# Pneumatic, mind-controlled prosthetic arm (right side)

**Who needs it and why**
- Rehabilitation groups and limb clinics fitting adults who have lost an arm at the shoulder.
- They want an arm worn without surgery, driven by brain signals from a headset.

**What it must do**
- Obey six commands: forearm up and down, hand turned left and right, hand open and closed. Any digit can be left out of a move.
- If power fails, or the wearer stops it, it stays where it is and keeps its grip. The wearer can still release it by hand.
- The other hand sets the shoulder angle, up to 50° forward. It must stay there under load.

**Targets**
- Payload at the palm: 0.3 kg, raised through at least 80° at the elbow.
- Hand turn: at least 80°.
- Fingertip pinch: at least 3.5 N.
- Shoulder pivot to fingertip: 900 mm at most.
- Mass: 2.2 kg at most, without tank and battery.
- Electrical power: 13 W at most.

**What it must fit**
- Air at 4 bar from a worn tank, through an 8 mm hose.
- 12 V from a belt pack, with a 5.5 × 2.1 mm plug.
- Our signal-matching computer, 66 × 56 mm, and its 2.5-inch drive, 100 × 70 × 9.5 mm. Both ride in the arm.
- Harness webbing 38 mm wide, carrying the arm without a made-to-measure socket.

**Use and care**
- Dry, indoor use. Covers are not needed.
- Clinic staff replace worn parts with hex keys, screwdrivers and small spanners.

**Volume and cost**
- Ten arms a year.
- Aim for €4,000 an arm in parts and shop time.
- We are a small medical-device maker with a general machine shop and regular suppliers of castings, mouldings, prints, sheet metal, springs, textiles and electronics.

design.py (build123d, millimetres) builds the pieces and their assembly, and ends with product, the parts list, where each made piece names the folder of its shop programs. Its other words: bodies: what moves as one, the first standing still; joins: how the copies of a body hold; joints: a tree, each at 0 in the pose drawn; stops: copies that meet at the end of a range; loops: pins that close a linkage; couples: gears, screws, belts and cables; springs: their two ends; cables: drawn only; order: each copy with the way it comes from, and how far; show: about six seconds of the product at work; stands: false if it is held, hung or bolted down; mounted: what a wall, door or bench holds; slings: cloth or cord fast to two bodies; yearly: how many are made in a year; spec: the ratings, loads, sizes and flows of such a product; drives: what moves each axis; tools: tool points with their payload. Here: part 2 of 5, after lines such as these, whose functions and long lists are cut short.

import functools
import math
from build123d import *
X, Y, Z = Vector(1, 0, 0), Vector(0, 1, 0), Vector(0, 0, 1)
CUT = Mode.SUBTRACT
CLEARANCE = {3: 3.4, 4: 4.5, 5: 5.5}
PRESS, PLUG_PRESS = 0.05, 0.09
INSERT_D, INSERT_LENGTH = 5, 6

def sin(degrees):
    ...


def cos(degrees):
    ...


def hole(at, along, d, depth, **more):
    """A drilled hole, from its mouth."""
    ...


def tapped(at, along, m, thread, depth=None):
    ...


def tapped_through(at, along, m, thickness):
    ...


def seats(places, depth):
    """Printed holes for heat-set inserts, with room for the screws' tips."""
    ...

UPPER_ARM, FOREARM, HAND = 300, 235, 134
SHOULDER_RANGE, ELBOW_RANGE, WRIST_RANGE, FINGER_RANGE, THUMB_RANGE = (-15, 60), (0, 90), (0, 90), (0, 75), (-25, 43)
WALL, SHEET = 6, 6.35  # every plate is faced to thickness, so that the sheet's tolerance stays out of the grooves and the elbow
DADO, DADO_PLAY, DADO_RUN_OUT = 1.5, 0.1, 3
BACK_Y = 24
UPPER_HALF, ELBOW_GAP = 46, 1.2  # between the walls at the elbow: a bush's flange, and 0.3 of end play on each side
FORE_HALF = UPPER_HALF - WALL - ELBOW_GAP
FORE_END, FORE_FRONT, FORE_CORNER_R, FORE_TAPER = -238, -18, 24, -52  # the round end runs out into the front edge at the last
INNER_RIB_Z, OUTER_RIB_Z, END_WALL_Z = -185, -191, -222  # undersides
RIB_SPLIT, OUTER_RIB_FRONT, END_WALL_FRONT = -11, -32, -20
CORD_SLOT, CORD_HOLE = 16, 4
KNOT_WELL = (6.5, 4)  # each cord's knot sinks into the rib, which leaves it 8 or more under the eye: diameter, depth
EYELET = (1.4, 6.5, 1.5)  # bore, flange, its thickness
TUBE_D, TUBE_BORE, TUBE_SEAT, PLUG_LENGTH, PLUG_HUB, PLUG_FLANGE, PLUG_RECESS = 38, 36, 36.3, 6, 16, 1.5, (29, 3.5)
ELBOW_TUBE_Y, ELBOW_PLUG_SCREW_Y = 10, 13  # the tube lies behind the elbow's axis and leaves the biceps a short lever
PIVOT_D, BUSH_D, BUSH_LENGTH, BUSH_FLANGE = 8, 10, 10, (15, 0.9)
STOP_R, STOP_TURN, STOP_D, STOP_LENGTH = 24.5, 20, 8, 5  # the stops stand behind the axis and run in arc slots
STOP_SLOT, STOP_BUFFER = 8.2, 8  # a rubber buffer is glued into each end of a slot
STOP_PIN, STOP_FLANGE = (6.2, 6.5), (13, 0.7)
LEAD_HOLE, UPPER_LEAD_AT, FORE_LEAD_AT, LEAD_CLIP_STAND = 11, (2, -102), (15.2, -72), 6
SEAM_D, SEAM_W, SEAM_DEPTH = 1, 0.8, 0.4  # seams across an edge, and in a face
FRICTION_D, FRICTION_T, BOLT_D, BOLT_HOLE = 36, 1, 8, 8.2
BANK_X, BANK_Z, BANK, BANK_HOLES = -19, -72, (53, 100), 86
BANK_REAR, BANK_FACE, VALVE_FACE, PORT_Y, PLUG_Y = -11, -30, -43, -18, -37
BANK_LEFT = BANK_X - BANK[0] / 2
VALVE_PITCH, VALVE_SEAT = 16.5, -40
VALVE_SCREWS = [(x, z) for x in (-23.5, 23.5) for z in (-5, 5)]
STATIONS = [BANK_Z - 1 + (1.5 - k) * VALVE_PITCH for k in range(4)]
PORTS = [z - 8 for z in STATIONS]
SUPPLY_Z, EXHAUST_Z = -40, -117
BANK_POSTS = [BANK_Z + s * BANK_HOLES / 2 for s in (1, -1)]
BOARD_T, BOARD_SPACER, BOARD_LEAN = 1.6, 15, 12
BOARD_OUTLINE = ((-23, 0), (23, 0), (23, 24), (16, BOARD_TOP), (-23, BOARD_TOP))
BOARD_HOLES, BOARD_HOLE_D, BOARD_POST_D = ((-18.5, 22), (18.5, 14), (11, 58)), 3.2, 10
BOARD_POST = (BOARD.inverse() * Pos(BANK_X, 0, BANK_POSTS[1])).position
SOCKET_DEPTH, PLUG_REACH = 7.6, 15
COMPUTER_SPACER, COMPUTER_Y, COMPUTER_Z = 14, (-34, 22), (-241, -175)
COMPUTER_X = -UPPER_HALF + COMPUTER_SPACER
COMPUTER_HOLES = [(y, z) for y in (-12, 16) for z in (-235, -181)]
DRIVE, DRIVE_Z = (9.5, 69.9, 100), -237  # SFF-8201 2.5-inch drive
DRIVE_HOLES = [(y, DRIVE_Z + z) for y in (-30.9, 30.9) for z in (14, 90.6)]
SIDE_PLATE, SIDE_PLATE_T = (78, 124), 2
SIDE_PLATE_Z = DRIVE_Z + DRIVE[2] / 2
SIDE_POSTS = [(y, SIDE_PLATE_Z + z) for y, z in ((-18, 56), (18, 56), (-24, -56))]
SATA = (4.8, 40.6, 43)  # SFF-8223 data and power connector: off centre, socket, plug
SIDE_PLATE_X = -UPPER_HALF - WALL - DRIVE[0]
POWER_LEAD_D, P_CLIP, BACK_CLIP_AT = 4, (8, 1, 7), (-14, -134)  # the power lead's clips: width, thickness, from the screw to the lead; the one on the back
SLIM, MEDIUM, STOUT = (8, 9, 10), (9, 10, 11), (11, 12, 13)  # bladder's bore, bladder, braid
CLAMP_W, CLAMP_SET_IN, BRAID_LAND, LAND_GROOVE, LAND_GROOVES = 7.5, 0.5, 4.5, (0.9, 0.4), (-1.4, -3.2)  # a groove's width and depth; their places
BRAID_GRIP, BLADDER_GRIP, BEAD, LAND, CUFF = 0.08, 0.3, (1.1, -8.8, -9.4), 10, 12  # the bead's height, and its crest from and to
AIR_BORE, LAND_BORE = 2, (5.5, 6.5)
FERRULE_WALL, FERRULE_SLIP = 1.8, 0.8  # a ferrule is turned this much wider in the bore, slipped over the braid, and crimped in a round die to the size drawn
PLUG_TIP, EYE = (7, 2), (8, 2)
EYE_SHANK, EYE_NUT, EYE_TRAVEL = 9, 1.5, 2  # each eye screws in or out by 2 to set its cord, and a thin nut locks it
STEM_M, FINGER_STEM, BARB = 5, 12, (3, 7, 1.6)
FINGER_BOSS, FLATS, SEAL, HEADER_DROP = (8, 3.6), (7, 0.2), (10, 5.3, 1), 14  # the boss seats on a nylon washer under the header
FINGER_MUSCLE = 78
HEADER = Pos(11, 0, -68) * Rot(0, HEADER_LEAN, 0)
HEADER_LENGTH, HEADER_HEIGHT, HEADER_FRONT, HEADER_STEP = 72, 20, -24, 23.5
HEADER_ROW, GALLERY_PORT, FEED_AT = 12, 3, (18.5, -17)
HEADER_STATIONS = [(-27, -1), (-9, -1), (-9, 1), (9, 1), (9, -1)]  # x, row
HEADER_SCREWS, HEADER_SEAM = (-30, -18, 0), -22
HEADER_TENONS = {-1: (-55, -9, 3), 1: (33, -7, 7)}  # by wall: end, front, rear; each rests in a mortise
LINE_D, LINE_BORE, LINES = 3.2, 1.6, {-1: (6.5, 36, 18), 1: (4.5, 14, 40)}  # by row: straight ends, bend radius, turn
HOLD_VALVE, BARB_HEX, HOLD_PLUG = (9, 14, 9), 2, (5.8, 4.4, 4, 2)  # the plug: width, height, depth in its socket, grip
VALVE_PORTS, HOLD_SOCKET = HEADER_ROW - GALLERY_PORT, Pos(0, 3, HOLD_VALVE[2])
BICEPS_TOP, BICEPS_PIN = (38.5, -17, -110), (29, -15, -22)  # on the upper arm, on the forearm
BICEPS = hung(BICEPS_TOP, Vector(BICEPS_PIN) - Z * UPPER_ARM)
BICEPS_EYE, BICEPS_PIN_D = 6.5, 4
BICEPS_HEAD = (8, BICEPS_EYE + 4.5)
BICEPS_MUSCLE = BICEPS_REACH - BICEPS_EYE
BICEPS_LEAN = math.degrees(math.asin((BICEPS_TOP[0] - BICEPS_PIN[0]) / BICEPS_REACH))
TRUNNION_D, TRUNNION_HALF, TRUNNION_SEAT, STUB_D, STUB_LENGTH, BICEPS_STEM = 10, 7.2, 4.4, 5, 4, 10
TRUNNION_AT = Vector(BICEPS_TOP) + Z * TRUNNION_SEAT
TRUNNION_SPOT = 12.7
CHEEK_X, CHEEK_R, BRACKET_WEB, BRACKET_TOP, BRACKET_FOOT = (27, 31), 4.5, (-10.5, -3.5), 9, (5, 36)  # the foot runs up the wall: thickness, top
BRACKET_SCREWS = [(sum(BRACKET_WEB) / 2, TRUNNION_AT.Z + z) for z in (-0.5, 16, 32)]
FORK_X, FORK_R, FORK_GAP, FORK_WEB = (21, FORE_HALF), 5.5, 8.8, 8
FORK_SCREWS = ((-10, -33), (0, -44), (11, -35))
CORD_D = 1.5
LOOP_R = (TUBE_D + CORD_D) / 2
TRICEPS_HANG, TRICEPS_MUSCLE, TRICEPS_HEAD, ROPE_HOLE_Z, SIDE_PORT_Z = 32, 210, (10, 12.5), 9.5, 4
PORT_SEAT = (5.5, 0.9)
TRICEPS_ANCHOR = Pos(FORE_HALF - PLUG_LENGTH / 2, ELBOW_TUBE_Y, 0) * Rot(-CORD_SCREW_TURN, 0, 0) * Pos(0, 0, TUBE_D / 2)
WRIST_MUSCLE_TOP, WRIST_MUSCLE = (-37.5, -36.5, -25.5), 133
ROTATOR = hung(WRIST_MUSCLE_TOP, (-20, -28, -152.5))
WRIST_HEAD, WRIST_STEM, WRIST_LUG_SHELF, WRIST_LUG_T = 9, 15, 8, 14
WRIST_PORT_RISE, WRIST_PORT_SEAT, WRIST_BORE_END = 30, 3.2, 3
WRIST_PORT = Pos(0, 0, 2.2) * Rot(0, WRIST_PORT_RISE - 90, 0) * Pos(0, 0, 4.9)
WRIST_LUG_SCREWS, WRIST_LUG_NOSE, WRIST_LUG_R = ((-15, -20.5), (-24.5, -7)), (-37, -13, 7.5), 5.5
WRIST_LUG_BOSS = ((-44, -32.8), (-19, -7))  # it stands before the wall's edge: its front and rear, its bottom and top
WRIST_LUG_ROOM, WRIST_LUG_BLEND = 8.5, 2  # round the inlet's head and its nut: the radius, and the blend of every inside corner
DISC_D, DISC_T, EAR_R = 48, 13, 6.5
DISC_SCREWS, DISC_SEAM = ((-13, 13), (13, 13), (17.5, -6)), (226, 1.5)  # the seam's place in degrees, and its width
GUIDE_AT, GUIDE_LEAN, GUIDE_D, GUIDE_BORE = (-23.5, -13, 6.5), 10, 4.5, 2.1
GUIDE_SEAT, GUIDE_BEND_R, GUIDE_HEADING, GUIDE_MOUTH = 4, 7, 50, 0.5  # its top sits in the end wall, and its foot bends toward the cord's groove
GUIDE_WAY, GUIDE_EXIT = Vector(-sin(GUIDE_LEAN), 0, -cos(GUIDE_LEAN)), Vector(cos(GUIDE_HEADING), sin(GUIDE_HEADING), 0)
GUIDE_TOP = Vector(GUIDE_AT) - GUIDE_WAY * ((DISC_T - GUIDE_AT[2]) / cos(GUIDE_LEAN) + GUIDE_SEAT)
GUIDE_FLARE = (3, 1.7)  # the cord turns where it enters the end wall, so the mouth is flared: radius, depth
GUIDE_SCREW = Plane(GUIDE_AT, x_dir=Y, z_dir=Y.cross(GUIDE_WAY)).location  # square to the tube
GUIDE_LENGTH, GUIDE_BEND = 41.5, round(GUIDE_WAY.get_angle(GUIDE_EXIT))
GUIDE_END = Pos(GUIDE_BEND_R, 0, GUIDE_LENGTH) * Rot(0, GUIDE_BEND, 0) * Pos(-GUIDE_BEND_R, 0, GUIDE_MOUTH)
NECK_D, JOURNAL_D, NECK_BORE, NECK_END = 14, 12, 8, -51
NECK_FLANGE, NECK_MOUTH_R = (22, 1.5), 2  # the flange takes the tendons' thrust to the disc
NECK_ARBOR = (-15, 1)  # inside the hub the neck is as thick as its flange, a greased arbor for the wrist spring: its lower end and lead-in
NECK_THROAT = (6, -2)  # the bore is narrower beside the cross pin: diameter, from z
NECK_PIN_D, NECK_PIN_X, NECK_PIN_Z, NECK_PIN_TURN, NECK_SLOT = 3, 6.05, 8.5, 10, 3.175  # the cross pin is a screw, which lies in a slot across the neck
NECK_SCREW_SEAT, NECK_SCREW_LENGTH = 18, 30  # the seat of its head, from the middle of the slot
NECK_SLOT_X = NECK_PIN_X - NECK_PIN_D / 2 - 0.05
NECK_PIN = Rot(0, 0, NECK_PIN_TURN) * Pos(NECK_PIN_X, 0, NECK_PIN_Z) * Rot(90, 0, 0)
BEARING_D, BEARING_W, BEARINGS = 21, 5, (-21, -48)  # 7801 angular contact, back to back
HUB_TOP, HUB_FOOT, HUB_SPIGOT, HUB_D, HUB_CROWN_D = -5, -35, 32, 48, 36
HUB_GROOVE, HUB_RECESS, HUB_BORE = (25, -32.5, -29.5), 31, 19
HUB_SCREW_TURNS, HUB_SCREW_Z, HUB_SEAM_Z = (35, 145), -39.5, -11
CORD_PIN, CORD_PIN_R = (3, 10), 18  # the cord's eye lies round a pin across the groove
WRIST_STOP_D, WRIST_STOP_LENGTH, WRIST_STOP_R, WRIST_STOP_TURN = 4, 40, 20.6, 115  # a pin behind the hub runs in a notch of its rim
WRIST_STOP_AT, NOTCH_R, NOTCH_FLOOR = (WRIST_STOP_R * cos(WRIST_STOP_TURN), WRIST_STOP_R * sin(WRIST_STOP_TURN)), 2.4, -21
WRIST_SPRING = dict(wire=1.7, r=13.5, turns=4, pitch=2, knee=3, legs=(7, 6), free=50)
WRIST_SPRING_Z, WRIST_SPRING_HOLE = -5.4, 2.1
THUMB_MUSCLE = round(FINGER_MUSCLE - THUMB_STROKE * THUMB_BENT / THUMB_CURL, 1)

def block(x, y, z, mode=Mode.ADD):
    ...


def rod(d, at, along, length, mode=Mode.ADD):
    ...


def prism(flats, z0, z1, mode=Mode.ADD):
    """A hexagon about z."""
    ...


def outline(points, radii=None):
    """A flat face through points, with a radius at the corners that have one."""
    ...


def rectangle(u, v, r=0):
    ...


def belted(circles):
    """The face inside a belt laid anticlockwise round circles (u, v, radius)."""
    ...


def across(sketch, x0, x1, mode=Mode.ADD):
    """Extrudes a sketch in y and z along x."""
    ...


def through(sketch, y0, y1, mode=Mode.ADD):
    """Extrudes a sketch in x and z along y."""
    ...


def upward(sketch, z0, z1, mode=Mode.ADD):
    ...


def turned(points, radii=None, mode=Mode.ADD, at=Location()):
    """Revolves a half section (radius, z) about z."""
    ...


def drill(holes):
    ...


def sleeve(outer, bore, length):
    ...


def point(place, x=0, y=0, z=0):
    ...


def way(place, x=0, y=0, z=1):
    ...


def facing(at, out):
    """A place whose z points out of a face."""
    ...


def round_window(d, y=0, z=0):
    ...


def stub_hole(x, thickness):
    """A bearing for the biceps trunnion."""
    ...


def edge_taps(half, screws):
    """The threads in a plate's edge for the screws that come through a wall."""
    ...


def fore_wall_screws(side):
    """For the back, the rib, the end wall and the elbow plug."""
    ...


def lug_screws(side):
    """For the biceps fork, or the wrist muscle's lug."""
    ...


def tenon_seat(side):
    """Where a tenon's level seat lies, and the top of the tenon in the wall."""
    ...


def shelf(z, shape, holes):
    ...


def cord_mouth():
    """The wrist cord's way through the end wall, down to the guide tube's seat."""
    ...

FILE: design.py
def end_wall():
    """It bears the pull of all five tendons, and holds the guide tube's top and the wrist's stop pin."""
    w, r, seat = FORE_HALF + DADO, CORD_SLOT / 2, Vector(GUIDE_TOP) - Z * (FOREARM)
    with BuildSketch() as shape:
        add(rectangle((-w, w), (END_WALL_FRONT, BACK_Y)))
        add(belted([(0, 0, r), (0, 2 * END_WALL_FRONT, r)]), mode=CUT)
    holes = [*edge_taps(FORE_HALF, fore_wall_screws(-1)[2] + fore_wall_screws(1)[2]), *(tapped_through((x, y, END_WALL_Z), Z, 3, WALL) for x, y in DISC_SCREWS),
             hole((*WRIST_STOP_AT, END_WALL_Z + WALL), -Z, WRIST_STOP_D - 0.2, WALL + 0.5, ream=WRIST_STOP_D - 0.02),
             hole(seat + GUIDE_WAY * GUIDE_SEAT, -GUIDE_WAY, GUIDE_D + 0.1, GUIDE_SEAT), cord_mouth()]
    return END_WALL_Z, shape.sketch, holes


def make_end_wall():
    mouth, (r, depth) = cord_mouth(), GUIDE_FLARE
    bore = mouth["d"] / 2
    with BuildPart() as plate:
        add(shelf(*end_wall()))
        turned([(0, -1), (bore, -1), (bore, r), (bore + r + 1, r), (0, r + 1)], [0, 0, r], CUT, Pos(mouth["at"] - Z * depth))
    return plate.part


def make_cord_eyelet():
    """Its flared mouth lies under the rib, where the cord turns."""
    (bore, flange, t), top = EYELET, WALL - KNOT_WELL[1]
    with BuildPart() as eyelet:
        turned([(bore / 2, top), (CORD_HOLE / 2 - 0.03, top), (CORD_HOLE / 2 - 0.03, 0), (flange / 2, 0), (flange / 2, -t), (bore / 2, -t)], [0.5, 0, 0, 0, 0, 1.8])
    return eyelet.part


def tube_seat(half):
    """The bore for a plug, from the tube's end inward."""
    r = TUBE_SEAT / 2
    return [(r + 0.15, half), (r, half - 0.3), (r, half - PLUG_LENGTH - 0.5), (TUBE_BORE / 2, half - PLUG_LENGTH - 1)]


def cross_tube(half, holes=()):
    with BuildPart() as tube:
        end = tube_seat(half)
        turned([(TUBE_D / 2, -half), (TUBE_D / 2, half), *end, *((r, -z) for r, z in end[::-1])])
        drill(holes)
    return tube.part


def make_shoulder_tube():
    return cross_tube(UPPER_HALF - PLUG_FLANGE)


ELBOW_TUBE = Pos(0, ELBOW_TUBE_Y, 0) * Rot(0, 90, 0)
ELBOW_TUBE_HOLE = hole(point(ELBOW_TUBE.inverse() * TRICEPS_ANCHOR), way(ELBOW_TUBE.inverse() * TRICEPS_ANCHOR, z=-1), CLEARANCE[3], 2)


def make_elbow_tube():
    return cross_tube(FORE_HALF, [ELBOW_TUBE_HOLE])


def plug_body(top):
    r = (TUBE_SEAT + PLUG_PRESS) / 2
    return [(r, top), (r, top + 0.8 - PLUG_LENGTH), (r - 0.3, top - PLUG_LENGTH)]


def tube_plug_profile():
    """Its flange takes the shoulder's clamping force from the wall to the tube."""
    hub = (PLUG_HUB + PLUG_PRESS) / 2
    return [(hub - 0.5, WALL), (hub, WALL - 0.5), (hub, 0), (TUBE_D / 2, 0), (TUBE_D / 2, -PLUG_FLANGE), *plug_body(-PLUG_FLANGE)]


def tube_plug_recess():
    bottom = -PLUG_FLANGE - PLUG_LENGTH
    return [(PLUG_RECESS[0] / 2, bottom), (PLUG_RECESS[0] / 2, bottom + PLUG_RECESS[1]), (BUSH_D / 2, bottom + PLUG_RECESS[1])]


def make_tube_plug():
    with BuildPart() as plug:
        turned([(BUSH_D / 2, WALL - 0.4), (BUSH_D / 2 + 0.4, WALL), *tube_plug_profile(), *tube_plug_recess()])
    return plug.part


def elbow_plug_holes():
    """For the elbow's bush, the screw through the wall, and the screw that holds the triceps' cord."""
    anchor = ELBOW_TUBE_HOLE["at"] - Z * FORE_HALF + ELBOW_TUBE_HOLE["along"] * (TUBE_D - TUBE_SEAT - PLUG_PRESS) / 2
    return [hole((0, -ELBOW_TUBE_Y, 0), -Z, BUSH_D - 0.2, PLUG_LENGTH + 1, ream=BUSH_D), tapped_through((0, ELBOW_PLUG_SCREW_Y - ELBOW_TUBE_Y, 0), -Z, 3, PLUG_LENGTH),
            tapped(anchor, ELBOW_TUBE_HOLE["along"], 3, 9)]


def make_elbow_plug():
    with BuildPart() as plug:
        turned([(0, 0), *plug_body(0), (0, -PLUG_LENGTH)])
        drill(elbow_plug_holes())
    return plug.part


def make_sleeve_bush():
    return sleeve(BUSH_D + PRESS, BOLT_D + 0.03, BUSH_LENGTH)


def make_flanged_bush():
    with BuildPart() as bush:
        rod(BUSH_D + PRESS, (0, 0, 0), -Z, BUSH_LENGTH - BUSH_FLANGE[1])
        rod(BUSH_FLANGE[0], (0, 0, 0), Z, BUSH_FLANGE[1])
        Hole((PIVOT_D + 0.03) / 2)
    return bush.part


def pin_profile(d, half, lead=0.5):
    return [(d / 2 - lead, half), (d / 2, half - lead), (d / 2, lead - half), (d / 2 - lead, -half)]


ELBOW_PIN_D, ELBOW_PIN_HALF, ELBOW_PIN_THREAD = PIVOT_D - 0.05, UPPER_HALF + WALL, 11


def elbow_pin_holes():
    return [tapped((0, 0, s * ELBOW_PIN_HALF), Z * -s, 5, ELBOW_PIN_THREAD) for s in (-1, 1)]


def make_elbow_pin():
    with BuildPart() as pin:
        turned([(0, ELBOW_PIN_HALF), *pin_profile(ELBOW_PIN_D, ELBOW_PIN_HALF), (0, -ELBOW_PIN_HALF)])
        drill(elbow_pin_holes())
    return pin.part


def stop_pin_profile():
    (d, length), flange = STOP_PIN, STOP_FLANGE[1]
    return [(d / 2 - 0.3, length), (d / 2, length - 0.3), (d / 2, flange)]


STOP_PIN_THREAD = tapped_through((0, 0, STOP_PIN[1]), -Z, 4, STOP_PIN[1])


def make_stop_pin():
    """Its screw draws the flange against the upper arm's wall."""
    d, flange = STOP_FLANGE
    with BuildPart() as pin:
        turned([(0, STOP_PIN[1]), *stop_pin_profile(), (d / 2, flange), (d / 2, 0), (0, 0)])
        drill([STOP_PIN_THREAD])
    return pin.part


def make_stop_sleeve():
    return sleeve(STOP_D, STOP_PIN[0] - 0.2, STOP_LENGTH)


def make_stop_buffer():
    with BuildPart() as buffer:
        rod(STOP_BUFFER, (0, 0, 0), Z, WALL - 0.5)
    return buffer.part


def cable_tie(bore, width):
    with BuildPart() as tie:
        rod(bore + 2, (0, 0, -width / 2), Z, width)
        block((bore / 2 - 0.5, bore / 2 + 4.5), (-width / 2 - 0.7, width / 2 + 0.7), (-width / 2 - 0.7, width / 2 + 0.7))
        Hole(bore / 2)
    return tie.part


def make_tube_tie():
    return cable_tie(TUBE_D, 4.8)


# ---- Air muscles: the clamp squeezes the braid straight onto a grooved land, and the bladder onto a smaller land beside it.
# Below the clamp both pass over a bead that is wider than the clamp's bore, so the pull wedges them tighter.
def land(size):
    """From the outer face down to the nose, without the grooves."""
    (height, rise, fall), braid_, bladder_ = BEAD, (size[1] + BRAID_GRIP) / 2, (size[0] + BLADDER_GRIP) / 2
    return [(braid_, 0), (braid_, 0.4 - BRAID_LAND), (bladder_, -BRAID_LAND), (bladder_, -CLAMP_W), (bladder_ + height, rise), (bladder_ + height, fall), (bladder_ + height - 0.5, -LAND)]


def fitting(top, size, holes):
    w, depth = LAND_GROOVE
    r = land(size)[0][0]
    with BuildPart() as part:
        turned([(0, top[0][1]), *top, *land(size), (0, -LAND)])
        for z in LAND_GROOVES:
            turned([(r - depth, z - w / 2), (r + 1, z - w / 2), (r + 1, z + w / 2), (r - depth, z + w / 2)], mode=CUT)
        drill(holes)
    return part.part


def stem(length, shoulder=0):
    r = STEM_M / 2
    return [(x, shoulder + z) for x, z in ((r - 0.6, length), (r, length - 0.6), (r, 1.5), (r - 0.6, 1.5), (r - 0.6, 0))]


def barbed_stem(length):
    """A threaded stem that ends in a barb for 4 x 2.5 tube."""
    d, long, _ = BARB
    return [(d / 2 - 0.3, length + long), (d / 2 + 0.1, length + long - 2.5), (d / 2 + 0.1, length + long - 3), (d / 2 - 0.1, length + long - 3), (d / 2 - 0.1, length), *stem(length)]


def air_bore(end):
    """A wide bore in the land, and a narrow one up to z = end."""
    return [hole((0, 0, -LAND), Z, *LAND_BORE), hole((0, 0, -LAND), Z, AIR_BORE, LAND + end)]


FINGER_INLET_TOP = FINGER_BOSS[1] + FINGER_STEM
FINGER_INLET_BORES = [*air_bore(0), hole((0, 0, FINGER_INLET_TOP), -Z, AIR_BORE, FINGER_INLET_TOP + 1)]
BICEPS_INLET_BORES = [*air_bore(BICEPS_STEM - 1), hole((0, 0, BICEPS_STEM + BARB[1]), -Z, BARB[2], BARB[1] + 1)]


def make_finger_inlet():
    d, height = FINGER_BOSS
    with BuildPart() as inlet:
        add(fitting([*stem(FINGER_STEM, height), (d / 2, height), (d / 2, 0)], SLIM, FINGER_INLET_BORES))
        for s in (-1, 1):
            block((-d, d), (s * FLATS[0] / 2, s * d), (FLATS[1], height), CUT)
    return inlet.part


def make_biceps_inlet():
    return fitting(barbed_stem(BICEPS_STEM), MEDIUM, BICEPS_INLET_BORES)


def wrist_port_holes():
    """A flat seat and a thread for the barb."""
    inward = way(WRIST_PORT, z=-1)
    return [hole(point(WRIST_PORT, z=WRIST_PORT_SEAT), inward, PORT_SEAT[0], WRIST_PORT_SEAT, angle=180), tapped(point(WRIST_PORT), inward, 3, 4.3, 5.1)]


def make_wrist_inlet():
    """The air comes in at the side of its head, so that the hose stays outside the upper arm when the elbow bends."""
    return fitting([*stem(WRIST_STEM, WRIST_HEAD), (land(STOUT)[0][0], WRIST_HEAD)], STOUT, [*air_bore(WRIST_BORE_END), *wrist_port_holes()])


def head(d, height):
    return [(d / 2 - 1, height), (d / 2, height - 1), (d / 2, 0)]


def triceps_holes():
    """For the rope, and a flat seat and a thread for the barb."""
    r = TRICEPS_HEAD[0] / 2
    return [hole((0, -r, ROPE_HOLE_Z), Y, 2, 2 * r + 1), hole((0, -r, SIDE_PORT_Z), Y, *PORT_SEAT, angle=180), tapped((0, -r, SIDE_PORT_Z), Y, 3, 5.3, 6.3)]


TRICEPS_BORES = air_bore(SIDE_PORT_Z + 1)
EYE_THREAD = tapped((0, 0, PLUG_TIP[1]), -Z, 3, 7.8)
BICEPS_EYE_WAY = Vector(cos(BICEPS_LEAN), 0, -sin(BICEPS_LEAN))
BICEPS_EYE_HOLE = hole(Z * BICEPS_EYE - BICEPS_EYE_WAY * (BICEPS_HEAD[0] / 2), BICEPS_EYE_WAY, BICEPS_PIN_D - 0.1, BICEPS_HEAD[0] + 2, ream=BICEPS_PIN_D + 0.1)


def make_triceps_inlet():
    return fitting(head(*TRICEPS_HEAD), STOUT, [*TRICEPS_BORES, *triceps_holes()])


def make_finger_plug():
    return fitting(head(*PLUG_TIP), SLIM, [EYE_THREAD])


def make_stout_plug():
    return fitting(head(*PLUG_TIP), STOUT, [EYE_THREAD])


def make_biceps_plug():
    return fitting(head(*BICEPS_HEAD), MEDIUM, [BICEPS_EYE_HOLE])


def ferrule_profile(size):
    r = size[2] / 2
    return [(r + 0.5, 0), (r + FERRULE_WALL, -2.5), (r + FERRULE_WALL, 2.5 - CLAMP_W), (r + 0.5, -CLAMP_W)], [0, 4, 4, 0]


def barrel(points, radii, bore):
    with BuildPart() as ferrule:
        turned([*points, (bore / 2, -CLAMP_W), (bore / 2, 0)], radii)
    return ferrule.part


def crimped(size):
    return barrel(*ferrule_profile(size), size[2])


def make_ferrule():
    return crimped(SLIM)


def make_biceps_ferrule():
    return crimped(MEDIUM)


def hose_clamp(size):
    """It lies on the braid alone."""
    r, middle = size[2] / 2, -(CLAMP_W + CLAMP_SET_IN) / 2
    with BuildPart() as clamp:
        rod(2 * r + 1.2, (0, 0, -CLAMP_W), Z, CLAMP_W - CLAMP_SET_IN)
        block((r - 0.5, r + 3), (-3.5, 3.5), (middle - 3, middle + 3))
        rod(5.4, (r + 3, -4, middle), Y, 8)
        rod(5.8, (r + 3, -4, middle), -Y, 2)
        block((r, r + 6), (-6, -5.2), (middle - 0.4, middle + 0.4), CUT)
        rod(2 * r, (0, 0, 0), -Z, CLAMP_W, CUT)
    return clamp.part


def make_slim_clamp():
    return hose_clamp(MEDIUM)


def make_stout_clamp():
    return hose_clamp(STOUT)


def cuff(d, start):
    """The line of a sleeve of this diameter over a fitting's bead."""
    r, (height, rise, fall) = d / 2, BEAD
    return [(r, -start), (r, -CLAMP_W), (r + height, rise), (r + height, fall), (r, -CUFF)]


def both_cuffs(d, start, muscle):
    return [*cuff(d, start), *((r, -muscle - z) for r, z in cuff(d, start)[::-1])]


def bladder(size, muscle):
    with BuildPart() as tube:
        turned([*both_cuffs(size[1], BRAID_LAND, muscle), *both_cuffs(size[0], BRAID_LAND, muscle)[::-1]])
    return tube.part


def braid(size, muscle):
    sides, free = 7, muscle - 2 * CUFF - 1
    rows, r = 2 * round(free / 6), size[2] / 2 + 0.3
    knots = [[Vector(r * cos(360 * (k + row / 2) / sides), r * sin(360 * (k + row / 2) / sides), -CUFF - 0.5 - free * row / rows) for k in range(sides)] for row in range(rows + 1)]
    facets = [f for a, b in zip(knots, knots[1:]) for k in range(sides) for f in ((a[k - 1], a[k], b[k - 1]), (a[k], b[k], b[k - 1]))]
    with BuildPart() as weave:
        add(Solid(Shell([Face(Wire.make_polygon(f)) for f in (*facets, knots[0], knots[-1])])).fix())
        for end in (Location(), foot(Location(), muscle)):
            turned([(0, 0), *cuff(size[2], 0), (size[2] / 2, -CUFF - 0.5), (0, -CUFF - 0.5)], at=end)
        turned([(0, 0), *both_cuffs(size[1], 0, muscle), (0, -muscle)], mode=CUT)
    return weave.part


def make_finger_bladder():
    return bladder(SLIM, FINGER_MUSCLE)


def make_finger_braid():
    return braid(SLIM, FINGER_MUSCLE)


def make_thumb_bladder():
    return bladder(SLIM, THUMB_MUSCLE)


def make_thumb_braid():
    return braid(SLIM, THUMB_MUSCLE)


def make_biceps_bladder():
    return bladder(MEDIUM, BICEPS_MUSCLE)


def make_biceps_braid():
    return braid(MEDIUM, BICEPS_MUSCLE)


def make_triceps_bladder():
    return bladder(STOUT, TRICEPS_MUSCLE)


def make_triceps_braid():
    return braid(STOUT, TRICEPS_MUSCLE)


def make_wrist_bladder():
    return bladder(STOUT, WRIST_MUSCLE)


def make_wrist_braid():
    return braid(STOUT, WRIST_MUSCLE)


def foot(muscle, length):
    """The place of a muscle's blind end."""
    return muscle * Pos(0, 0, -length) * Rot(180, 0, 0)


def make_screw_eye():
    d, wire = EYE
    with BuildPart() as eye:
        rod(3, (0, 0, 0), -Z, EYE_SHANK)
        rod(3.6, (0, 0, 0), Z, 1.1)
        with Locations(Plane.XZ * Pos(0, d / 2 + 0.2)):
            Torus((d - wire) / 2, wire / 2)
    return eye.part


def make_rope_loop():
    low = ROPE_HOLE_Z - TRICEPS_HANG + 2
    path = belted([(0, 0, LOOP_R), (-6, low, 2), (6, low, 2)])
    with BuildPart() as rope:
        line = (Plane.YZ * path).wire()
        sweep(Plane(line @ 0, z_dir=line % 0) * round_window(CORD_D - 0.1), line)
    return rope.part


def bracket_side():
    """The web's, the foot's and the cheek's side views."""
    y, z = TRUNNION_AT.Y, TRUNNION_AT.Z
    foot_ = rectangle(BRACKET_WEB, (z - CHEEK_R, z + BRACKET_FOOT[1]), 1)
    cheek = belted([(y, z, CHEEK_R), (BRACKET_WEB[1] - 1, z - CHEEK_R + 1, 1), (BRACKET_WEB[1] - 1, z + BRACKET_TOP - 1, 1), (BRACKET_WEB[0] + 1, z + BRACKET_TOP - 1, 1)])
    return foot_ & cheek, foot_, cheek


def bracket_holes():
    low, *high = ((UPPER_HALF, y, z) for y, z in BRACKET_SCREWS)
    return [stub_hole(CHEEK_X[0], CHEEK_X[1] - CHEEK_X[0]), tapped(low, -X, 3, 7.5), *(tapped_through(at, -X, 3, BRACKET_FOOT[0]) for at in high)]


def make_biceps_bracket():
    web, foot_, cheek = bracket_side()
    with BuildPart() as bracket:
        across(cheek, *CHEEK_X)
        across(web, CHEEK_X[1], UPPER_HALF)
        across(foot_, UPPER_HALF - BRACKET_FOOT[0], UPPER_HALF)
        drill(bracket_holes())
    return bracket.part


def trunnion_profile():
    stub, end = (STUB_D - 0.08) / 2, TRUNNION_HALF + STUB_LENGTH
    half = [(stub - 0.4, end), (stub, end - 0.4), (stub, TRUNNION_HALF), (TRUNNION_D / 2 - 0.4, TRUNNION_HALF), (TRUNNION_D / 2, TRUNNION_HALF - 0.4)]
    return [*half, *((r, -z) for r, z in half[::-1])]


def trunnion_holes():
    """A spot face and a thread for the biceps inlet."""
    frame = (Pos(TRUNNION_AT) * Rot(0, 90, 0)).inverse() * BICEPS
    spot = TRUNNION_D / 2 - TRUNNION_SEAT + 0.3
    return [hole(point(frame, z=-spot), way(frame), TRUNNION_SPOT, spot, angle=180), tapped_through(point(frame), way(frame), STEM_M, TRUNNION_SEAT + TRUNNION_D / 2)]


def make_biceps_trunnion():
    profile = trunnion_profile()
    with BuildPart() as trunnion:
        turned([(0, profile[0][1]), *profile, (0, profile[-1][1])])
        drill(trunnion_holes())
    return trunnion.part


def lug_inserts(side):
    return [facing(h["at"] + h["along"] * WALL, X * side) for h in lug_screws(side)]


FORK_PIN_HOLE = hole((FORK_X[1], *BICEPS_PIN[1:]), -X, BICEPS_PIN_D - 0.2, FORK_X[1] - FORK_X[0] + 1, ream=BICEPS_PIN_D - PRESS, countersink=BICEPS_PIN_D + 0.5)


def make_biceps_fork():
    x, y, z = BICEPS_PIN
    with BuildPart() as fork:
        across(belted([(y, z, FORK_R), (*FORK_SCREWS[0], FORK_R + 1)]), *FORK_X)
        across(belted([(*at, FORK_R) for at in FORK_SCREWS]), FORK_X[1] - FORK_WEB, FORK_X[1])
        across(belted([(y, z, 6.5), (y + 1, z + 12, 6.5), (y - 12, z + 12, 6.5), (y - 12, z - 1, 6.5)]), x - FORK_GAP / 2, x + FORK_GAP / 2, CUT)
        drill([FORK_PIN_HOLE, *seats(lug_inserts(1), FORK_WEB)])
    return fork.part

def make_wrist_lug():
    """A solid block. The muscle's shelf is blended into it behind and beside the nut, so that no neck carries the pull."""
    (lower, upper), ((front, rear), height), x = WRIST_LUG_SCREWS, WRIST_LUG_BOSS, -FORE_HALF
    shelf_ = ROTATOR * Pos(0, 0, WRIST_HEAD)
    with BuildPart() as lug:
        across(belted([(*upper, WRIST_LUG_R), WRIST_LUG_NOSE, (*lower, WRIST_LUG_R)]), -FORE_HALF, WRIST_LUG_T - FORE_HALF)
        upward(outline([(x, rear), (x - WALL, rear), (x - WALL, front), (x + 5, front), (x + 5, upper[0]), (x, upper[0])], [WRIST_LUG_BLEND, 3.5, 5, 4]), *height)
        for face in (shelf_ * Rot(180, 0, 0), shelf_ * Pos(0, 0, WRIST_LUG_SHELF)):
            turned([(0, 0), (WRIST_LUG_ROOM, 0), (WRIST_LUG_ROOM, 20), (0, 20)], [0, WRIST_LUG_BLEND], CUT, face)
        rod(CLEARANCE[5], point(shelf_), way(ROTATOR), WRIST_LUG_SHELF, CUT)
        drill(seats(lug_inserts(-1), INSERT_LENGTH + 2))
    return lug.part


def header_holes():
    """The gallery, the feed's two drillings, a muscle's port and a valve's two ports at each station, and the fixings."""
    top, end, down, seat = HEADER_HEIGHT / 2, HEADER_TENONS[1][0], way(HEADER.inverse(), z=-1), HEADER_DROP - FINGER_BOSS[1] - SEAL[2]
    return [tapped((end, 0, 0), -X, 8, 8, end - HEADER_STATIONS[0][0] + 2),
            tapped((FEED_AT[0], BACK_Y, 0), -Y, 5, 11.5, BACK_Y - FEED_AT[1] + 1),
            tapped((*FEED_AT, top), -Z, 5, 5.5, top),
            *(hole(Vector(x, row * HEADER_ROW, 0) + down * (seat + 1.5), -down, SEAL[0] + 0.5, 1.5, angle=180) for x, row in HEADER_STATIONS),
            *(tapped(Vector(x, row * HEADER_ROW, 0) + down * seat, -down, STEM_M, FINGER_STEM + 0.5, FINGER_STEM + 2) for x, row in HEADER_STATIONS),
            *(tapped((x, row * y, top), -Z, 3, 5, top) for x, row in HEADER_STATIONS for y in (HEADER_ROW, GALLERY_PORT)),
            *(tapped((x, BACK_Y, 0), -Y, 4, 11.5) for x in HEADER_SCREWS)]


def header_plan():
    end, lip, ((left, *left_y), (right, *right_y)) = HEADER_LENGTH / 2, FORE_FRONT - 0.3, HEADER_TENONS.values()
    corners = [(-end, HEADER_FRONT, 1), (end, HEADER_FRONT, 1), (end, lip, 0), (HEADER_STEP, lip, 3.3), (HEADER_STEP, right_y[0], 3.3), (right, right_y[0], 1), (right, right_y[1], 1), (HEADER_STEP, right_y[1], 3.3),
               (HEADER_STEP, BACK_Y, 0), (-end, BACK_Y, 0), (-end, left_y[1], 3.3), (left, left_y[1], 1), (left, left_y[0], 1), (-end, left_y[0], 3.3)]
    return outline([c[:2] for c in corners], [c[2] for c in corners])


TENON_SEAT_FROM = {-1: 3 - FORE_HALF, 1: FORE_HALF - 0.3}


def make_header():
    with BuildPart() as header:
        upward(header_plan(), -HEADER_HEIGHT / 2, HEADER_HEIGHT / 2)
        for side, (_, front, rear) in HEADER_TENONS.items():
            with Locations(HEADER.inverse()):
                block((TENON_SEAT_FROM[side], side * UPPER_HALF), (front - 3, rear + 3), (tenon_seat(side)[0], tenon_seat(side)[0] - 5), CUT)
        block((HEADER_SEAM - SEAM_W / 2, HEADER_SEAM + SEAM_W / 2), (HEADER_FRONT, HEADER_FRONT + SEAM_DEPTH), (-HEADER_HEIGHT, HEADER_HEIGHT), CUT)
        drill(header_holes())
    return header.part


def barb(bore, length):
    """M3 male, for a tube of this bore."""
    r = bore / 2 + 0.1
    with BuildPart() as fitting:
        turned([(0, -3.5), (1.5, -3.5), (1.5, 0), (r, 0), (r, length - 1.5), (r + 0.1, length - 1.5), (r - 0.1, length), (0, length)])
        prism(4.5, 0, BARB_HEX)
        Hole(min(0.375 * bore, 0.85))
    return fitting.part


def make_line_barb():
    return barb(LINE_BORE, 6)


def make_tube_barb():
    return barb(2.5, 8)


def line_end(row):
    straight, r, turn = LINES[row]
    return Pos(-r, 0, straight) * Rot(0, -turn, 0) * Pos(r, 0, straight)


def valve_line(row):
    straight, end = LINES[row][0], line_end(row)
    with BuildPart() as line:
        with BuildLine() as path:
            start = Line((0, 0, 0), (0, 0, straight))
            bend = TangentArc(start @ 1, point(end, z=-straight), tangent=Z)
            Line(bend @ 1, point(end))
        with BuildSketch():
            Circle(LINE_D / 2)
            Circle(LINE_BORE / 2, mode=CUT)
        sweep(path=path.wire())
    return line.part


def make_front_line():
    return valve_line(-1)


def make_rear_line():
    return valve_line(1)


def make_hold_valve():
    (w, length, h), (wide, high, deep, _) = HOLD_VALVE, HOLD_PLUG
    with BuildPart() as valve:
        through(rectangle((-w / 2, w / 2), (0, h), 1), -length / 2, length / 2)
        for s in (-1, 1):
            rod(1.9, (0, s * VALVE_PORTS / 2, 0), -Z, 4)
            rod(1.2, (0, s * VALVE_PORTS / 2, -4), Z, 7, CUT)
        rod(2, (0, -VALVE_PORTS / 2 - 1, 2.6), Y, VALVE_PORTS + 2, CUT)
        rod(2.5, (0, -3.5, h), -Z, 0.6, CUT)  # the manual override
        with Locations(HOLD_SOCKET):
            block((-wide / 2, wide / 2), (-high / 2, high / 2), (-deep, 0), CUT)
            block((-0.5, 0.5), (0, high / 2 + 0.8), (-deep, 0), CUT)
    return valve.part


def make_hold_valve_plug():
    wide, high, deep, grip = HOLD_PLUG
    with BuildPart() as plug:
        block((-wide / 2 - 0.02, wide / 2 + 0.02), (-high / 2 - 0.02, high / 2 + 0.02), (-deep, grip))
        block((-0.45, 0.45), (0, high / 2 + 0.7), (-deep, grip))
    return plug.part


def make_hold_valve_coil():
    w, length, h = HOLD_VALVE
    with BuildPart() as coil:
        through(rectangle((-w / 2, w / 2), (-6, 3), 1), -length / 2 - 5, -length / 2)
    return coil.part


def push_in(tube):
    """M5 male, with a release collar."""
    with BuildPart() as fitting:
        turned([(0, -4), (2.5, -4), (2.5, 0), (tube / 2 + 2, 0), (tube / 2 + 2, 10), (tube / 2 + 0.8, 10), (tube / 2 + 0.8, 11.5), (tube / 2 + 2, 11.5), (tube / 2 + 2, 12.5), (0, 12.5)])
        rod(tube, (0, 0, 2), Z, 11, CUT)
        prism(2.5, -4, 2, CUT)
    return fitting.part


def make_branch_fitting():
    return push_in(4)


def make_supply_fitting():
    return push_in(6)


def make_silencer():
    with BuildPart() as silencer:
        turned([(1.2, -4), (2.5, -4), (2.5, 0), (3, 0), (3, 35), (4, 35), (4, 41), (1.2, 41)])
    return silencer.part


def make_hose_coupling():
    with BuildPart() as coupling:
        turned([(0, -9), (5, -9), (5, -3), (6, -3), (6, 8), (5, 9), (0, 9)])
        prism(13, -3, 2)
        Hole(2)
    return coupling.part


def make_hose_tie():
    return cable_tie(8, 2.5)


def make_lead_tie():
    return cable_tie(7, 2.5)


def make_lead_clip():
    """It grips the hold valves' leads before they enter the forearm; its foot sticks to the wall below their hole."""
    foot_, start = 8, LEAD_HOLE / 2 + 0.5
    with BuildPart() as clip:
        add(make_lead_tie())
        block((start, start + 2), (-1.5, 1.5), (0, LEAD_CLIP_STAND))
        block((start, start + foot_), (-foot_ / 2, foot_ / 2), (LEAD_CLIP_STAND - 1, LEAD_CLIP_STAND))
    return clip.part


# ---- Valve bank and electrics
def bank_ports():
    return [(BANK_LEFT, PORT_Y, z) for z in (SUPPLY_Z, *PORTS, EXHAUST_Z)]


def valve_screws(y):
    return [Vector(BANK_X + x, y, station + z) for station in STATIONS for x, z in VALVE_SCREWS]


def make_valve_base():
    w, length = BANK
    with BuildPart() as base:
        through(rectangle((BANK_LEFT, BANK_LEFT + w), (BANK_Z - length / 2, BANK_Z + length / 2), 2), BANK_FACE, BANK_REAR)
        for z in BANK_POSTS:
            rod(CLEARANCE[4], (BANK_X, BANK_FACE, z), Y, BANK_REAR - BANK_FACE, CUT)
            rod(7.4, (BANK_X, BANK_FACE, z), Y, 4, CUT)
        for at in bank_ports():
            rod(5, at, X, 6, CUT)
            rod(3, at, X, 18, CUT)
        for at in valve_screws(BANK_FACE):
            rod(2, at, Y, 7.5, CUT)
    return base.part


def make_valve():
    half, w = VALVE_PITCH / 2 - 0.15, BANK[0] / 2
    with BuildPart() as valve:
        block((-w, w), (VALVE_SEAT, BANK_FACE), (-half, half))
        block((-19.5, 19.5), (VALVE_FACE, VALVE_SEAT), (-half, half))
        chamfer(valve.edges().group_by(Axis.Y)[0], 0.5)
        for x, z in VALVE_SCREWS:
            rod(2.3, (x, VALVE_SEAT, z), Y, BANK_FACE - VALVE_SEAT, CUT)
        block((-w - 12, -w), (PLUG_Y - 3, PLUG_Y + 4), (-5, 5))
        rod(3, (w, PLUG_Y + 1.5, 0), -X, 0.6, CUT)  # the manual vent
        rod(5, (-w - 12, PLUG_Y + 0.5, 0), X, 6, CUT)
    return valve.part


def make_valve_plug():
    with BuildPart() as plug:
        turned([(0, -6), (2.5, -6), (2.5, 0), (3.8, 0), (3.8, 11), (3.2, 14), *((r, z + dz) for z in (15, 17.5, 20) for r, dz in ((3.2, 0), (2.6, 0), (2.6, 1), (3.2, 1))), (3, 22), (0, 22)])
    return plug.part


def spacer(m, length, flats):
    with BuildPart() as post:
        prism(flats, 0, length)
        Hole(m / 2)
    return post.part


def make_bank_spacer():
    return spacer(4, BACK_Y - BANK_REAR, 7)


def make_board_spacer():
    return spacer(3, BOARD_SPACER, 5.5)


def make_computer_spacer():
    return spacer(3, COMPUTER_SPACER, 5.5)


def make_plate_spacer():
    return sleeve(5, 3.2, DRIVE[0])


def make_driver_board():
    with BuildPart() as board:
        upward(outline(BOARD_OUTLINE), 0, BOARD_T)
        with Locations(*BOARD_HOLES):
            Hole(BOARD_HOLE_D / 2)
        with Locations((BOARD_POST.X, BOARD_POST.Y)):
            Hole(BOARD_POST_D / 2)
    return board.part


def board_socket(poles, series):
    pitch, end, height = series
    half = (poles - 1) * pitch / 2 + end
    with BuildPart() as socket:
        block((-half, half), (0, SOCKET_DEPTH), (0, height))
        block((0.65 - half, half - 0.65), (0, 5), (0.6, height - 0.6), CUT)
        block((-0.5, 0.5), (0, 3), (2, height), CUT)
    return socket.part


def board_plug(poles, series):
    pitch, end, height = series
    half, grip = (poles - 1) * pitch / 2 + end, 0.02
    with BuildPart() as plug:
        block((-half - 0.5, half + 0.5), (-PLUG_REACH, 0), (0, height))
        block((0.65 - half - grip, half - 0.65 + grip), (0, 5), (0.6 - grip, height - 0.6 + grip))
        block((-0.45, 0.45), (0, 2.8), (2, height))
        for k in range(1, poles):
            x = pitch * (k - poles / 2)
            block((x - 0.2, x + 0.2), (-PLUG_REACH, -2), (height - 0.4, height), CUT)
    return plug.part


def make_computer():
    with BuildPart() as board:
        across(rectangle(COMPUTER_Y, COMPUTER_Z, 2), COMPUTER_X, COMPUTER_X + BOARD_T)
        for y, z in COMPUTER_HOLES:
            rod(BOARD_HOLE_D, (COMPUTER_X, y, z), X, BOARD_T, CUT)
    return board.part


def make_computer_heat_sink():
    x = COMPUTER_X + BOARD_T
    with BuildPart() as sink:
        block((x, x + 3), (-12, 18), (-226, -190))
        for y in range(-12, 18, 4):
            block((x + 3, x + 14), (y + 0.5, y + 1.5), (-226, -190))
    return sink.part


def make_computer_header():
    with BuildPart() as header:
        block((COMPUTER_X - 9, COMPUTER_X), (-8, 0), (-197, -186))
    return header.part


def make_computer_drive_socket():
    with BuildPart() as socket:
        block((COMPUTER_X + BOARD_T, COMPUTER_X + 12), (-6, 10), (-240, -234))
    return socket.part


VIDEO_AT, PORT_FACE = (-22.5, -201), -38  # DE-15: screw locks 25 apart


def video_shell(grow):
    x, z = VIDEO_AT
    return outline([(x - 4 - grow, z - 7.3 - grow), (x + 4 + grow, z - 8.3 - grow), (x + 4 + grow, z + 8.3 + grow), (x - 4 - grow, z + 7.3 + grow)], [2] * 4)


def make_video_socket():
    x, z = VIDEO_AT
    with BuildPart() as socket:
        block((COMPUTER_X + BOARD_T, x + 6), (PORT_FACE + 1, -20), (z - 15, z + 15))
        through(outline([(COMPUTER_X + 2, z - 16), (x + 12, z - 16), (x + 12, z + 21), (x + 2, z + 21), (COMPUTER_X + 2, z + 11)], [0, 0, 1, 3, 3]), PORT_FACE, PORT_FACE + 1)
        through(video_shell(0.5), PORT_FACE - 5, PORT_FACE)
        through(video_shell(0), PORT_FACE - 5, PORT_FACE, CUT)
        block((x + 6, x + 10), (PORT_FACE, PORT_FACE + 1), (z + 13.5, z + 15), CUT)
        for s in (-1, 1):
            rod(4.6, (x, PORT_FACE, z + s * 12.5), -Y, 4)
            rod(2.6, (x, PORT_FACE, z + s * 12.5), -Y, 4, CUT)
    return socket.part


def make_video_insert():
    x, z = VIDEO_AT
    with BuildPart() as insert:
        through(video_shell(0), PORT_FACE - 5.5, PORT_FACE)
        for row in (-1, 0, 1):
            for k in range(5):
                rod(1.1, (x + 2 * row, PORT_FACE - 5.5, z + 2.3 * (k - 2) + (0.6 if row else -0.6)), Y, 3, CUT)
    return insert.part


def make_network_socket():
    x, z = COMPUTER_X + BOARD_T, -226.5
    with BuildPart() as socket:
        block((x, x + 15), (PORT_FACE, -17), (z - 8, z + 8))
        block((x + 15, x + 19), (PORT_FACE, PORT_FACE + 1), (z - 9, z + 2))
        block((x + 4.5, x + 12.5), (PORT_FACE, -24), (z - 6, z + 6), CUT)
        block((x + 2, x + 4.5), (PORT_FACE, -24), (z - 3, z + 3), CUT)
    return socket.part


def make_loom_tie():
    top, low = BANK_POSTS[1] - 4.5, VIDEO_AT[1] + 21
    with BuildPart() as tie:
        across(outline([(BANK_FACE - 1.2, top - 4), (BANK_FACE - 2.4, top - 4), (PORT_FACE - 1.2, low), (PORT_FACE - 1.2, low - 4), (PORT_FACE, low - 4), (PORT_FACE, low)]), BANK_X - 1, BANK_X + 4)
        block((BANK_X - 2.5, BANK_X + 5.5), (BANK_FACE - 5, BANK_FACE), (top - 8, top))
    return tie.part


def make_drive():
    t, w, length = DRIVE
    with BuildPart() as drive:
        across(rectangle((-w / 2, w / 2), (DRIVE_Z, DRIVE_Z + length), 2), SIDE_PLATE_X, SIDE_PLATE_X + t)
        for y, z in DRIVE_HOLES:
            rod(3, (SIDE_PLATE_X, y, z), X, 4.5, CUT)
            rod(2.5, (SIDE_PLATE_X + 6.5, math.copysign(w / 2, y), z), Y * -math.copysign(1, y), 2, CUT)
        block((SIDE_PLATE_X + 2, SIDE_PLATE_X + 7), (SATA[0] - SATA[1] / 2, SATA[0] + SATA[1] / 2), (DRIVE_Z, DRIVE_Z + 5), CUT)
    return drive.part


def make_drive_plug():
    y, socket, body = SATA
    with BuildPart() as plug:
        block((SIDE_PLATE_X + 1.98, SIDE_PLATE_X + 7.02), (y - socket / 2 - 0.02, y + socket / 2 + 0.02), (DRIVE_Z, DRIVE_Z + 5))
        block((SIDE_PLATE_X + 1, SIDE_PLATE_X + 8), (y - body / 2, y + body / 2), (DRIVE_Z - 12, DRIVE_Z))
    return plug.part


def make_side_plate():
    w, length = SIDE_PLATE
    with BuildPart() as plate:
        across(rectangle((-w / 2, w / 2), (SIDE_PLATE_Z - length / 2, SIDE_PLATE_Z + length / 2), 4), SIDE_PLATE_X - SIDE_PLATE_T, SIDE_PLATE_X)
        for y, z in SIDE_POSTS + DRIVE_HOLES:
            rod(CLEARANCE[3], (SIDE_PLATE_X, y, z), -X, SIDE_PLATE_T, CUT)
    return plate.part


POWER_LEAD = Pos(0, 0, 6.5) * Rot(0, 90, 0)


def make_power_jack():
    with BuildPart() as jack:
        turned([(0, -13), (3.25, -13), (3.25, -8), (4, -8), (4, 0), (5, 0), (5, 2), (2.8, 2), (2.8, -9), (1, -9), (1, 1), (0, 1)])
    return jack.part


def make_pack_plug():
    with BuildPart() as plug:
        turned([(1.05, -7), (2.8, -7), (2.8, 2), (4.5, 2), (4.5, 14), (3, 20), (0, 20), (0, 2), (1.05, 2)])
    return plug.part


def make_power_plug():
    """Its lead leaves sideways and lies along the back of the arm."""
    with BuildPart() as plug:
        turned([(1.05, -7), (2.8, -7), (2.8, 2), (4.5, 2), (4.5, 10), (3.5, 11), (0, 11), (0, 2), (1.05, 2)])
        turned([(0, 0), (3.8, 0), (3.8, 10), (3, 18), (0, 18)], at=POWER_LEAD)
    return plug.part


CLIP_LOOP = Pos(P_CLIP[2], 0, POWER_LEAD_D / 2 + P_CLIP[1]) * Rot(-90, 0, 0)


def make_power_clip():
    w, t, reach = P_CLIP
    with BuildPart() as clip:
        upward(outline([(-w / 2, -w / 2), (reach, -w / 2), (reach, w / 2), (-w / 2, w / 2)], [3, 0, 0, 3]), 0, 2 * t)
        rod(POWER_LEAD_D + 2 * t - 0.02, point(CLIP_LOOP, z=-w / 2), Y, w)
        rod(POWER_LEAD_D, point(CLIP_LOOP, z=-w / 2), Y, w, CUT)
        rod(CLEARANCE[3], (0, 0, 0), Z, 2 * t, CUT)
    return clip.part


def make_stop_switch():
    with BuildPart() as switch:
        turned([(0, -14), (4.25, -14), (4.25, -9), (5, -9), (5, 0), (6.5, 0), (6.5, 1.5), (4.75, 2), (4.75, 6), (0, 6)], [0] * 8 + [1.5])
        for s in (-1, 1):
            block((s * 1.5, s * 3), (-0.3, 0.3), (-19, -14))
    return switch.part


# ---- Wrist
def wrist_spring_leg(end):
    """Where the wrist spring's upper (1) or lower (-1) leg stands."""
    return Vector(end * WRIST_SPRING["knee"], WRIST_SPRING["r"], 0)


def disc_plan():
    with BuildSketch() as plan:
        Circle(DISC_D / 2)
        add(belted([(*GUIDE_AT[:2], EAR_R), (-10, -5.5, 11)]))
        fillet([v for v in plan.vertices() if v.X < -10 and abs(math.hypot(v.X, v.Y) - DISC_D / 2) < 0.01], 5)
        add(rectangle((-20, 20), (BACK_Y - 0.2, 30)), mode=CUT)
    return plan.sketch


DISC_COUNTERBORE = (6, 3.2)


def disc_holes():
    ear, (turn, seam), chord = point(GUIDE_SCREW, z=EAR_R + 0.4), DISC_SEAM, math.sqrt(DISC_D ** 2 / 4 - NECK_PIN_X ** 2)
    return [hole((0, 0, 0), Z, NECK_D - 0.5, DISC_T + 0.5, ream=NECK_D), hole((0, 0, 0), Z, NECK_FLANGE[0] + 0.5, NECK_FLANGE[1], angle=180),
            *(hole((x, y, 0), Z, CLEARANCE[3], DISC_T) for x, y in DISC_SCREWS), *(hole((x, y, 0), Z, *DISC_COUNTERBORE, angle=180) for x, y in DISC_SCREWS),
            hole(wrist_spring_leg(1), Z, WRIST_SPRING_HOLE, 5.6), hole((*WRIST_STOP_AT, 0), Z, WRIST_STOP_D + 0.1, DISC_T),
            hole(radial(turn, DISC_D / 2 + seam / 2, 0)[0], Z, seam, DISC_T),
            hole(Vector(GUIDE_AT) - GUIDE_WAY * 7.2, GUIDE_WAY, GUIDE_D + 0.1, 16), tapped(ear, way(GUIDE_SCREW, z=-1), 3, 5.9, 7.4),
            hole(point(NECK_PIN, z=chord), way(NECK_PIN, z=-1), DISC_COUNTERBORE[0], chord - NECK_SCREW_SEAT, angle=180),
            hole(point(NECK_PIN, z=chord), way(NECK_PIN, z=-1), NECK_PIN_D + 0.2, chord + 2), tapped(point(NECK_PIN, z=-3), way(NECK_PIN, z=-1), 3, 10)]


def make_wrist_disc():
    with BuildPart() as disc:
        upward(disc_plan(), 0, DISC_T)
        drill(disc_holes())
    return disc.part


def make_guide_tube():
    """A PTFE liner runs through it and stands out at both ends."""
    with BuildPart() as tube:
        with BuildLine() as path:
            start = Line((0, 0, 0), (0, 0, GUIDE_LENGTH))
            bend = TangentArc(start @ 1, point(GUIDE_END, z=-GUIDE_MOUTH), tangent=Z)
            Line(bend @ 1, point(GUIDE_END))
        with BuildSketch():
            Circle(GUIDE_D / 2)
            Circle(GUIDE_BORE / 2, mode=CUT)
        sweep(path=path.wire())
    return tube.part


NECK_SPIGOT, NECK_JOURNAL = NECK_D - 0.03, JOURNAL_D + 0.01
NECK_GROOVE = (11.5, BEARINGS[1] - 1.1, 1.1)  # DIN 471: diameter, from z, width
NECK_SHOULDER = BEARINGS[0] + BEARING_W


def neck_ends():
    """The outside from the top to the flange and from the foot to the arbor, and both mouths of the bore."""
    top, low, flange, bore, throat = NECK_SPIGOT / 2, NECK_JOURNAL / 2, NECK_FLANGE[0] / 2, NECK_BORE / 2, NECK_THROAT[0] / 2
    arbor, lead = NECK_ARBOR
    return ([(top - 0.5, DISC_T), (top, DISC_T - 0.5), (top, NECK_FLANGE[1]), (flange, NECK_FLANGE[1])],
            [(low - 0.5, NECK_END), (low, NECK_END + 0.5), (low, NECK_SHOULDER), (NECK_D / 2, NECK_SHOULDER), (NECK_D / 2, arbor), (flange - lead, arbor), (flange, arbor + lead)],
            [(throat + 2, DISC_T), (throat, DISC_T - 1), (throat, DISC_T - 4)], [(bore + 1.2, NECK_END), (bore, NECK_END + 1), (bore, NECK_END + 4)])


def make_neck():
    upper, lower, upper_mouth, lower_mouth = neck_ends()
    (d, z, w), bore, throat = NECK_GROOVE, NECK_BORE / 2, NECK_THROAT[0] / 2
    inside = [*upper_mouth[:2], (throat, NECK_THROAT[1] + (bore - throat) * cos(59) / sin(59)), (bore, NECK_THROAT[1]), *lower_mouth[1::-1]]
    with BuildPart() as neck:
        turned([*inside, *lower, *upper[::-1]], [0, NECK_MOUTH_R, 0, 0, NECK_MOUTH_R])
        turned([(NECK_D / 2, HUB_TOP), (NECK_D, HUB_TOP), (NECK_D, 0), (NECK_D / 2, 0)], mode=CUT)
        turned([(d / 2, z), (NECK_D, z), (NECK_D, z + w), (d / 2, z + w)], mode=CUT)
        block((NECK_SLOT_X, NECK_D), (-NECK_D, NECK_D), (NECK_PIN_Z - NECK_SLOT / 2, NECK_PIN_Z + NECK_SLOT / 2), CUT)
    return neck.part


def hub_profile():
    """The outside from the crown down, and its radii."""
    r, crown, groove, spigot, end = HUB_D / 2, HUB_CROWN_D / 2, HUB_GROOVE[0] / 2, HUB_SPIGOT / 2, BEARINGS[1]
    return ([(crown - 1.5, HUB_TOP), (crown, HUB_TOP - 3), (crown, -15), (r - 0.5, -15), (r - 0.5, -21), (r - 1.3, -21), (r - 1.3, -23), (r - 0.5, -23), (r, -23.5),
             (r, HUB_GROOVE[2]), (groove, HUB_GROOVE[2]), (groove, HUB_GROOVE[1]),
             (r, HUB_GROOVE[1]), (r, HUB_FOOT), (spigot, HUB_FOOT), (spigot, end + 0.8), (spigot - 0.8, end)], [0, 4, 0, 2.5])


def hub_bore():
    seat, clear, recess = (BEARING_D - PRESS) / 2, HUB_BORE / 2, HUB_RECESS / 2
    return [(seat + 0.4, BEARINGS[1]), (seat, BEARINGS[1] + 0.4), (seat, BEARINGS[1] + BEARING_W), (clear, BEARINGS[1] + BEARING_W), (clear, BEARINGS[0]), (seat, BEARINGS[0]),
            (seat, NECK_SHOULDER - 0.4), (seat + 0.4, NECK_SHOULDER), (recess, NECK_SHOULDER), (recess, HUB_TOP)]


def radial(turn, r, z):
    return Vector(r * cos(turn), r * sin(turn), z), Vector(-cos(turn), -sin(turn), 0)


def hub_holes():
    d, length = CORD_PIN
    return [*(tapped_through(*radial(turn, HUB_SPIGOT / 2, HUB_SCREW_Z), 3, (HUB_SPIGOT - HUB_BORE) / 2 + 0.3) for turn in HUB_SCREW_TURNS), hole(wrist_spring_leg(-1) + Z * NECK_SHOULDER, -Z, WRIST_SPRING_HOLE, 6.8),
            hole((CORD_PIN_R, 0, HUB_FOOT), Z, d - PRESS, length)]


def hub_notch():
    """Its ends meet the stop pin at both ends of the wrist's range."""
    half = WRIST_RANGE[1] / 2 - math.degrees((NOTCH_R - WRIST_STOP_D / 2 - 0.02) / WRIST_STOP_R)
    with BuildSketch() as notch:
        with BuildLine():
            inner, outer = (CenterArc((0, 0), r, WRIST_STOP_TURN - WRIST_RANGE[1] / 2 - half, 2 * half) for r in (WRIST_STOP_R, HUB_D / 2))
            Line(inner @ 0, outer @ 0)
            Line(inner @ 1, outer @ 1)
        make_face()
        offset(amount=NOTCH_R)
    return notch.sketch


def make_hub():
    points, radii = hub_profile()
    with BuildPart() as hub:
        turned(points + hub_bore(), radii)
        turned([(r, HUB_SEAM_Z + s * SEAM_W / 2) for r, s in ((HUB_CROWN_D / 2 - SEAM_DEPTH, -1), (HUB_D / 2, -1), (HUB_D / 2, 1), (HUB_CROWN_D / 2 - SEAM_DEPTH, 1))], mode=CUT)
        upward(hub_notch(), NOTCH_FLOOR, HUB_TOP, CUT)
        drill(hub_holes())
    return hub.part


WRIST_COIL = WRIST_SPRING["turns"] * WRIST_SPRING["pitch"]


def wrist_spring_tip(end):
    return wrist_spring_leg(end) + Z * end * (WRIST_COIL / 2 + WRIST_SPRING["knee"] + WRIST_SPRING["legs"][end < 0])


def make_wrist_spring():
    wire, r, knee = (WRIST_SPRING[k] for k in ("wire", "r", "knee"))
    with BuildPart() as spring:
        turns = Rot(0, 0, 90) * Edge.make_helix(WRIST_SPRING["pitch"], WRIST_COIL, r, (0, 0, -WRIST_COIL / 2), lefthand=True)
        sweep(Plane(turns @ 0, z_dir=turns % 0) * round_window(wire), turns, is_frenet=True)
        for end in (1, -1):
            root, onward = turns @ (end > 0), turns % (end > 0) * end
            with BuildLine() as leg:
                bend = TangentArc(wrist_spring_leg(end) + Z * end * (WRIST_COIL / 2 + knee), root, tangent=Z * -end)
                Line(wrist_spring_tip(end), bend @ 0)
            sweep(Plane(wrist_spring_tip(end), z_dir=Z) * round_window(wire - 0.02), leg.wire())
            rod(wire - 0.1, root - onward * 0.4, onward, 0.6)
    return spring.part


def make_bearing_inner():
    return sleeve(14.9, JOURNAL_D, BEARING_W)
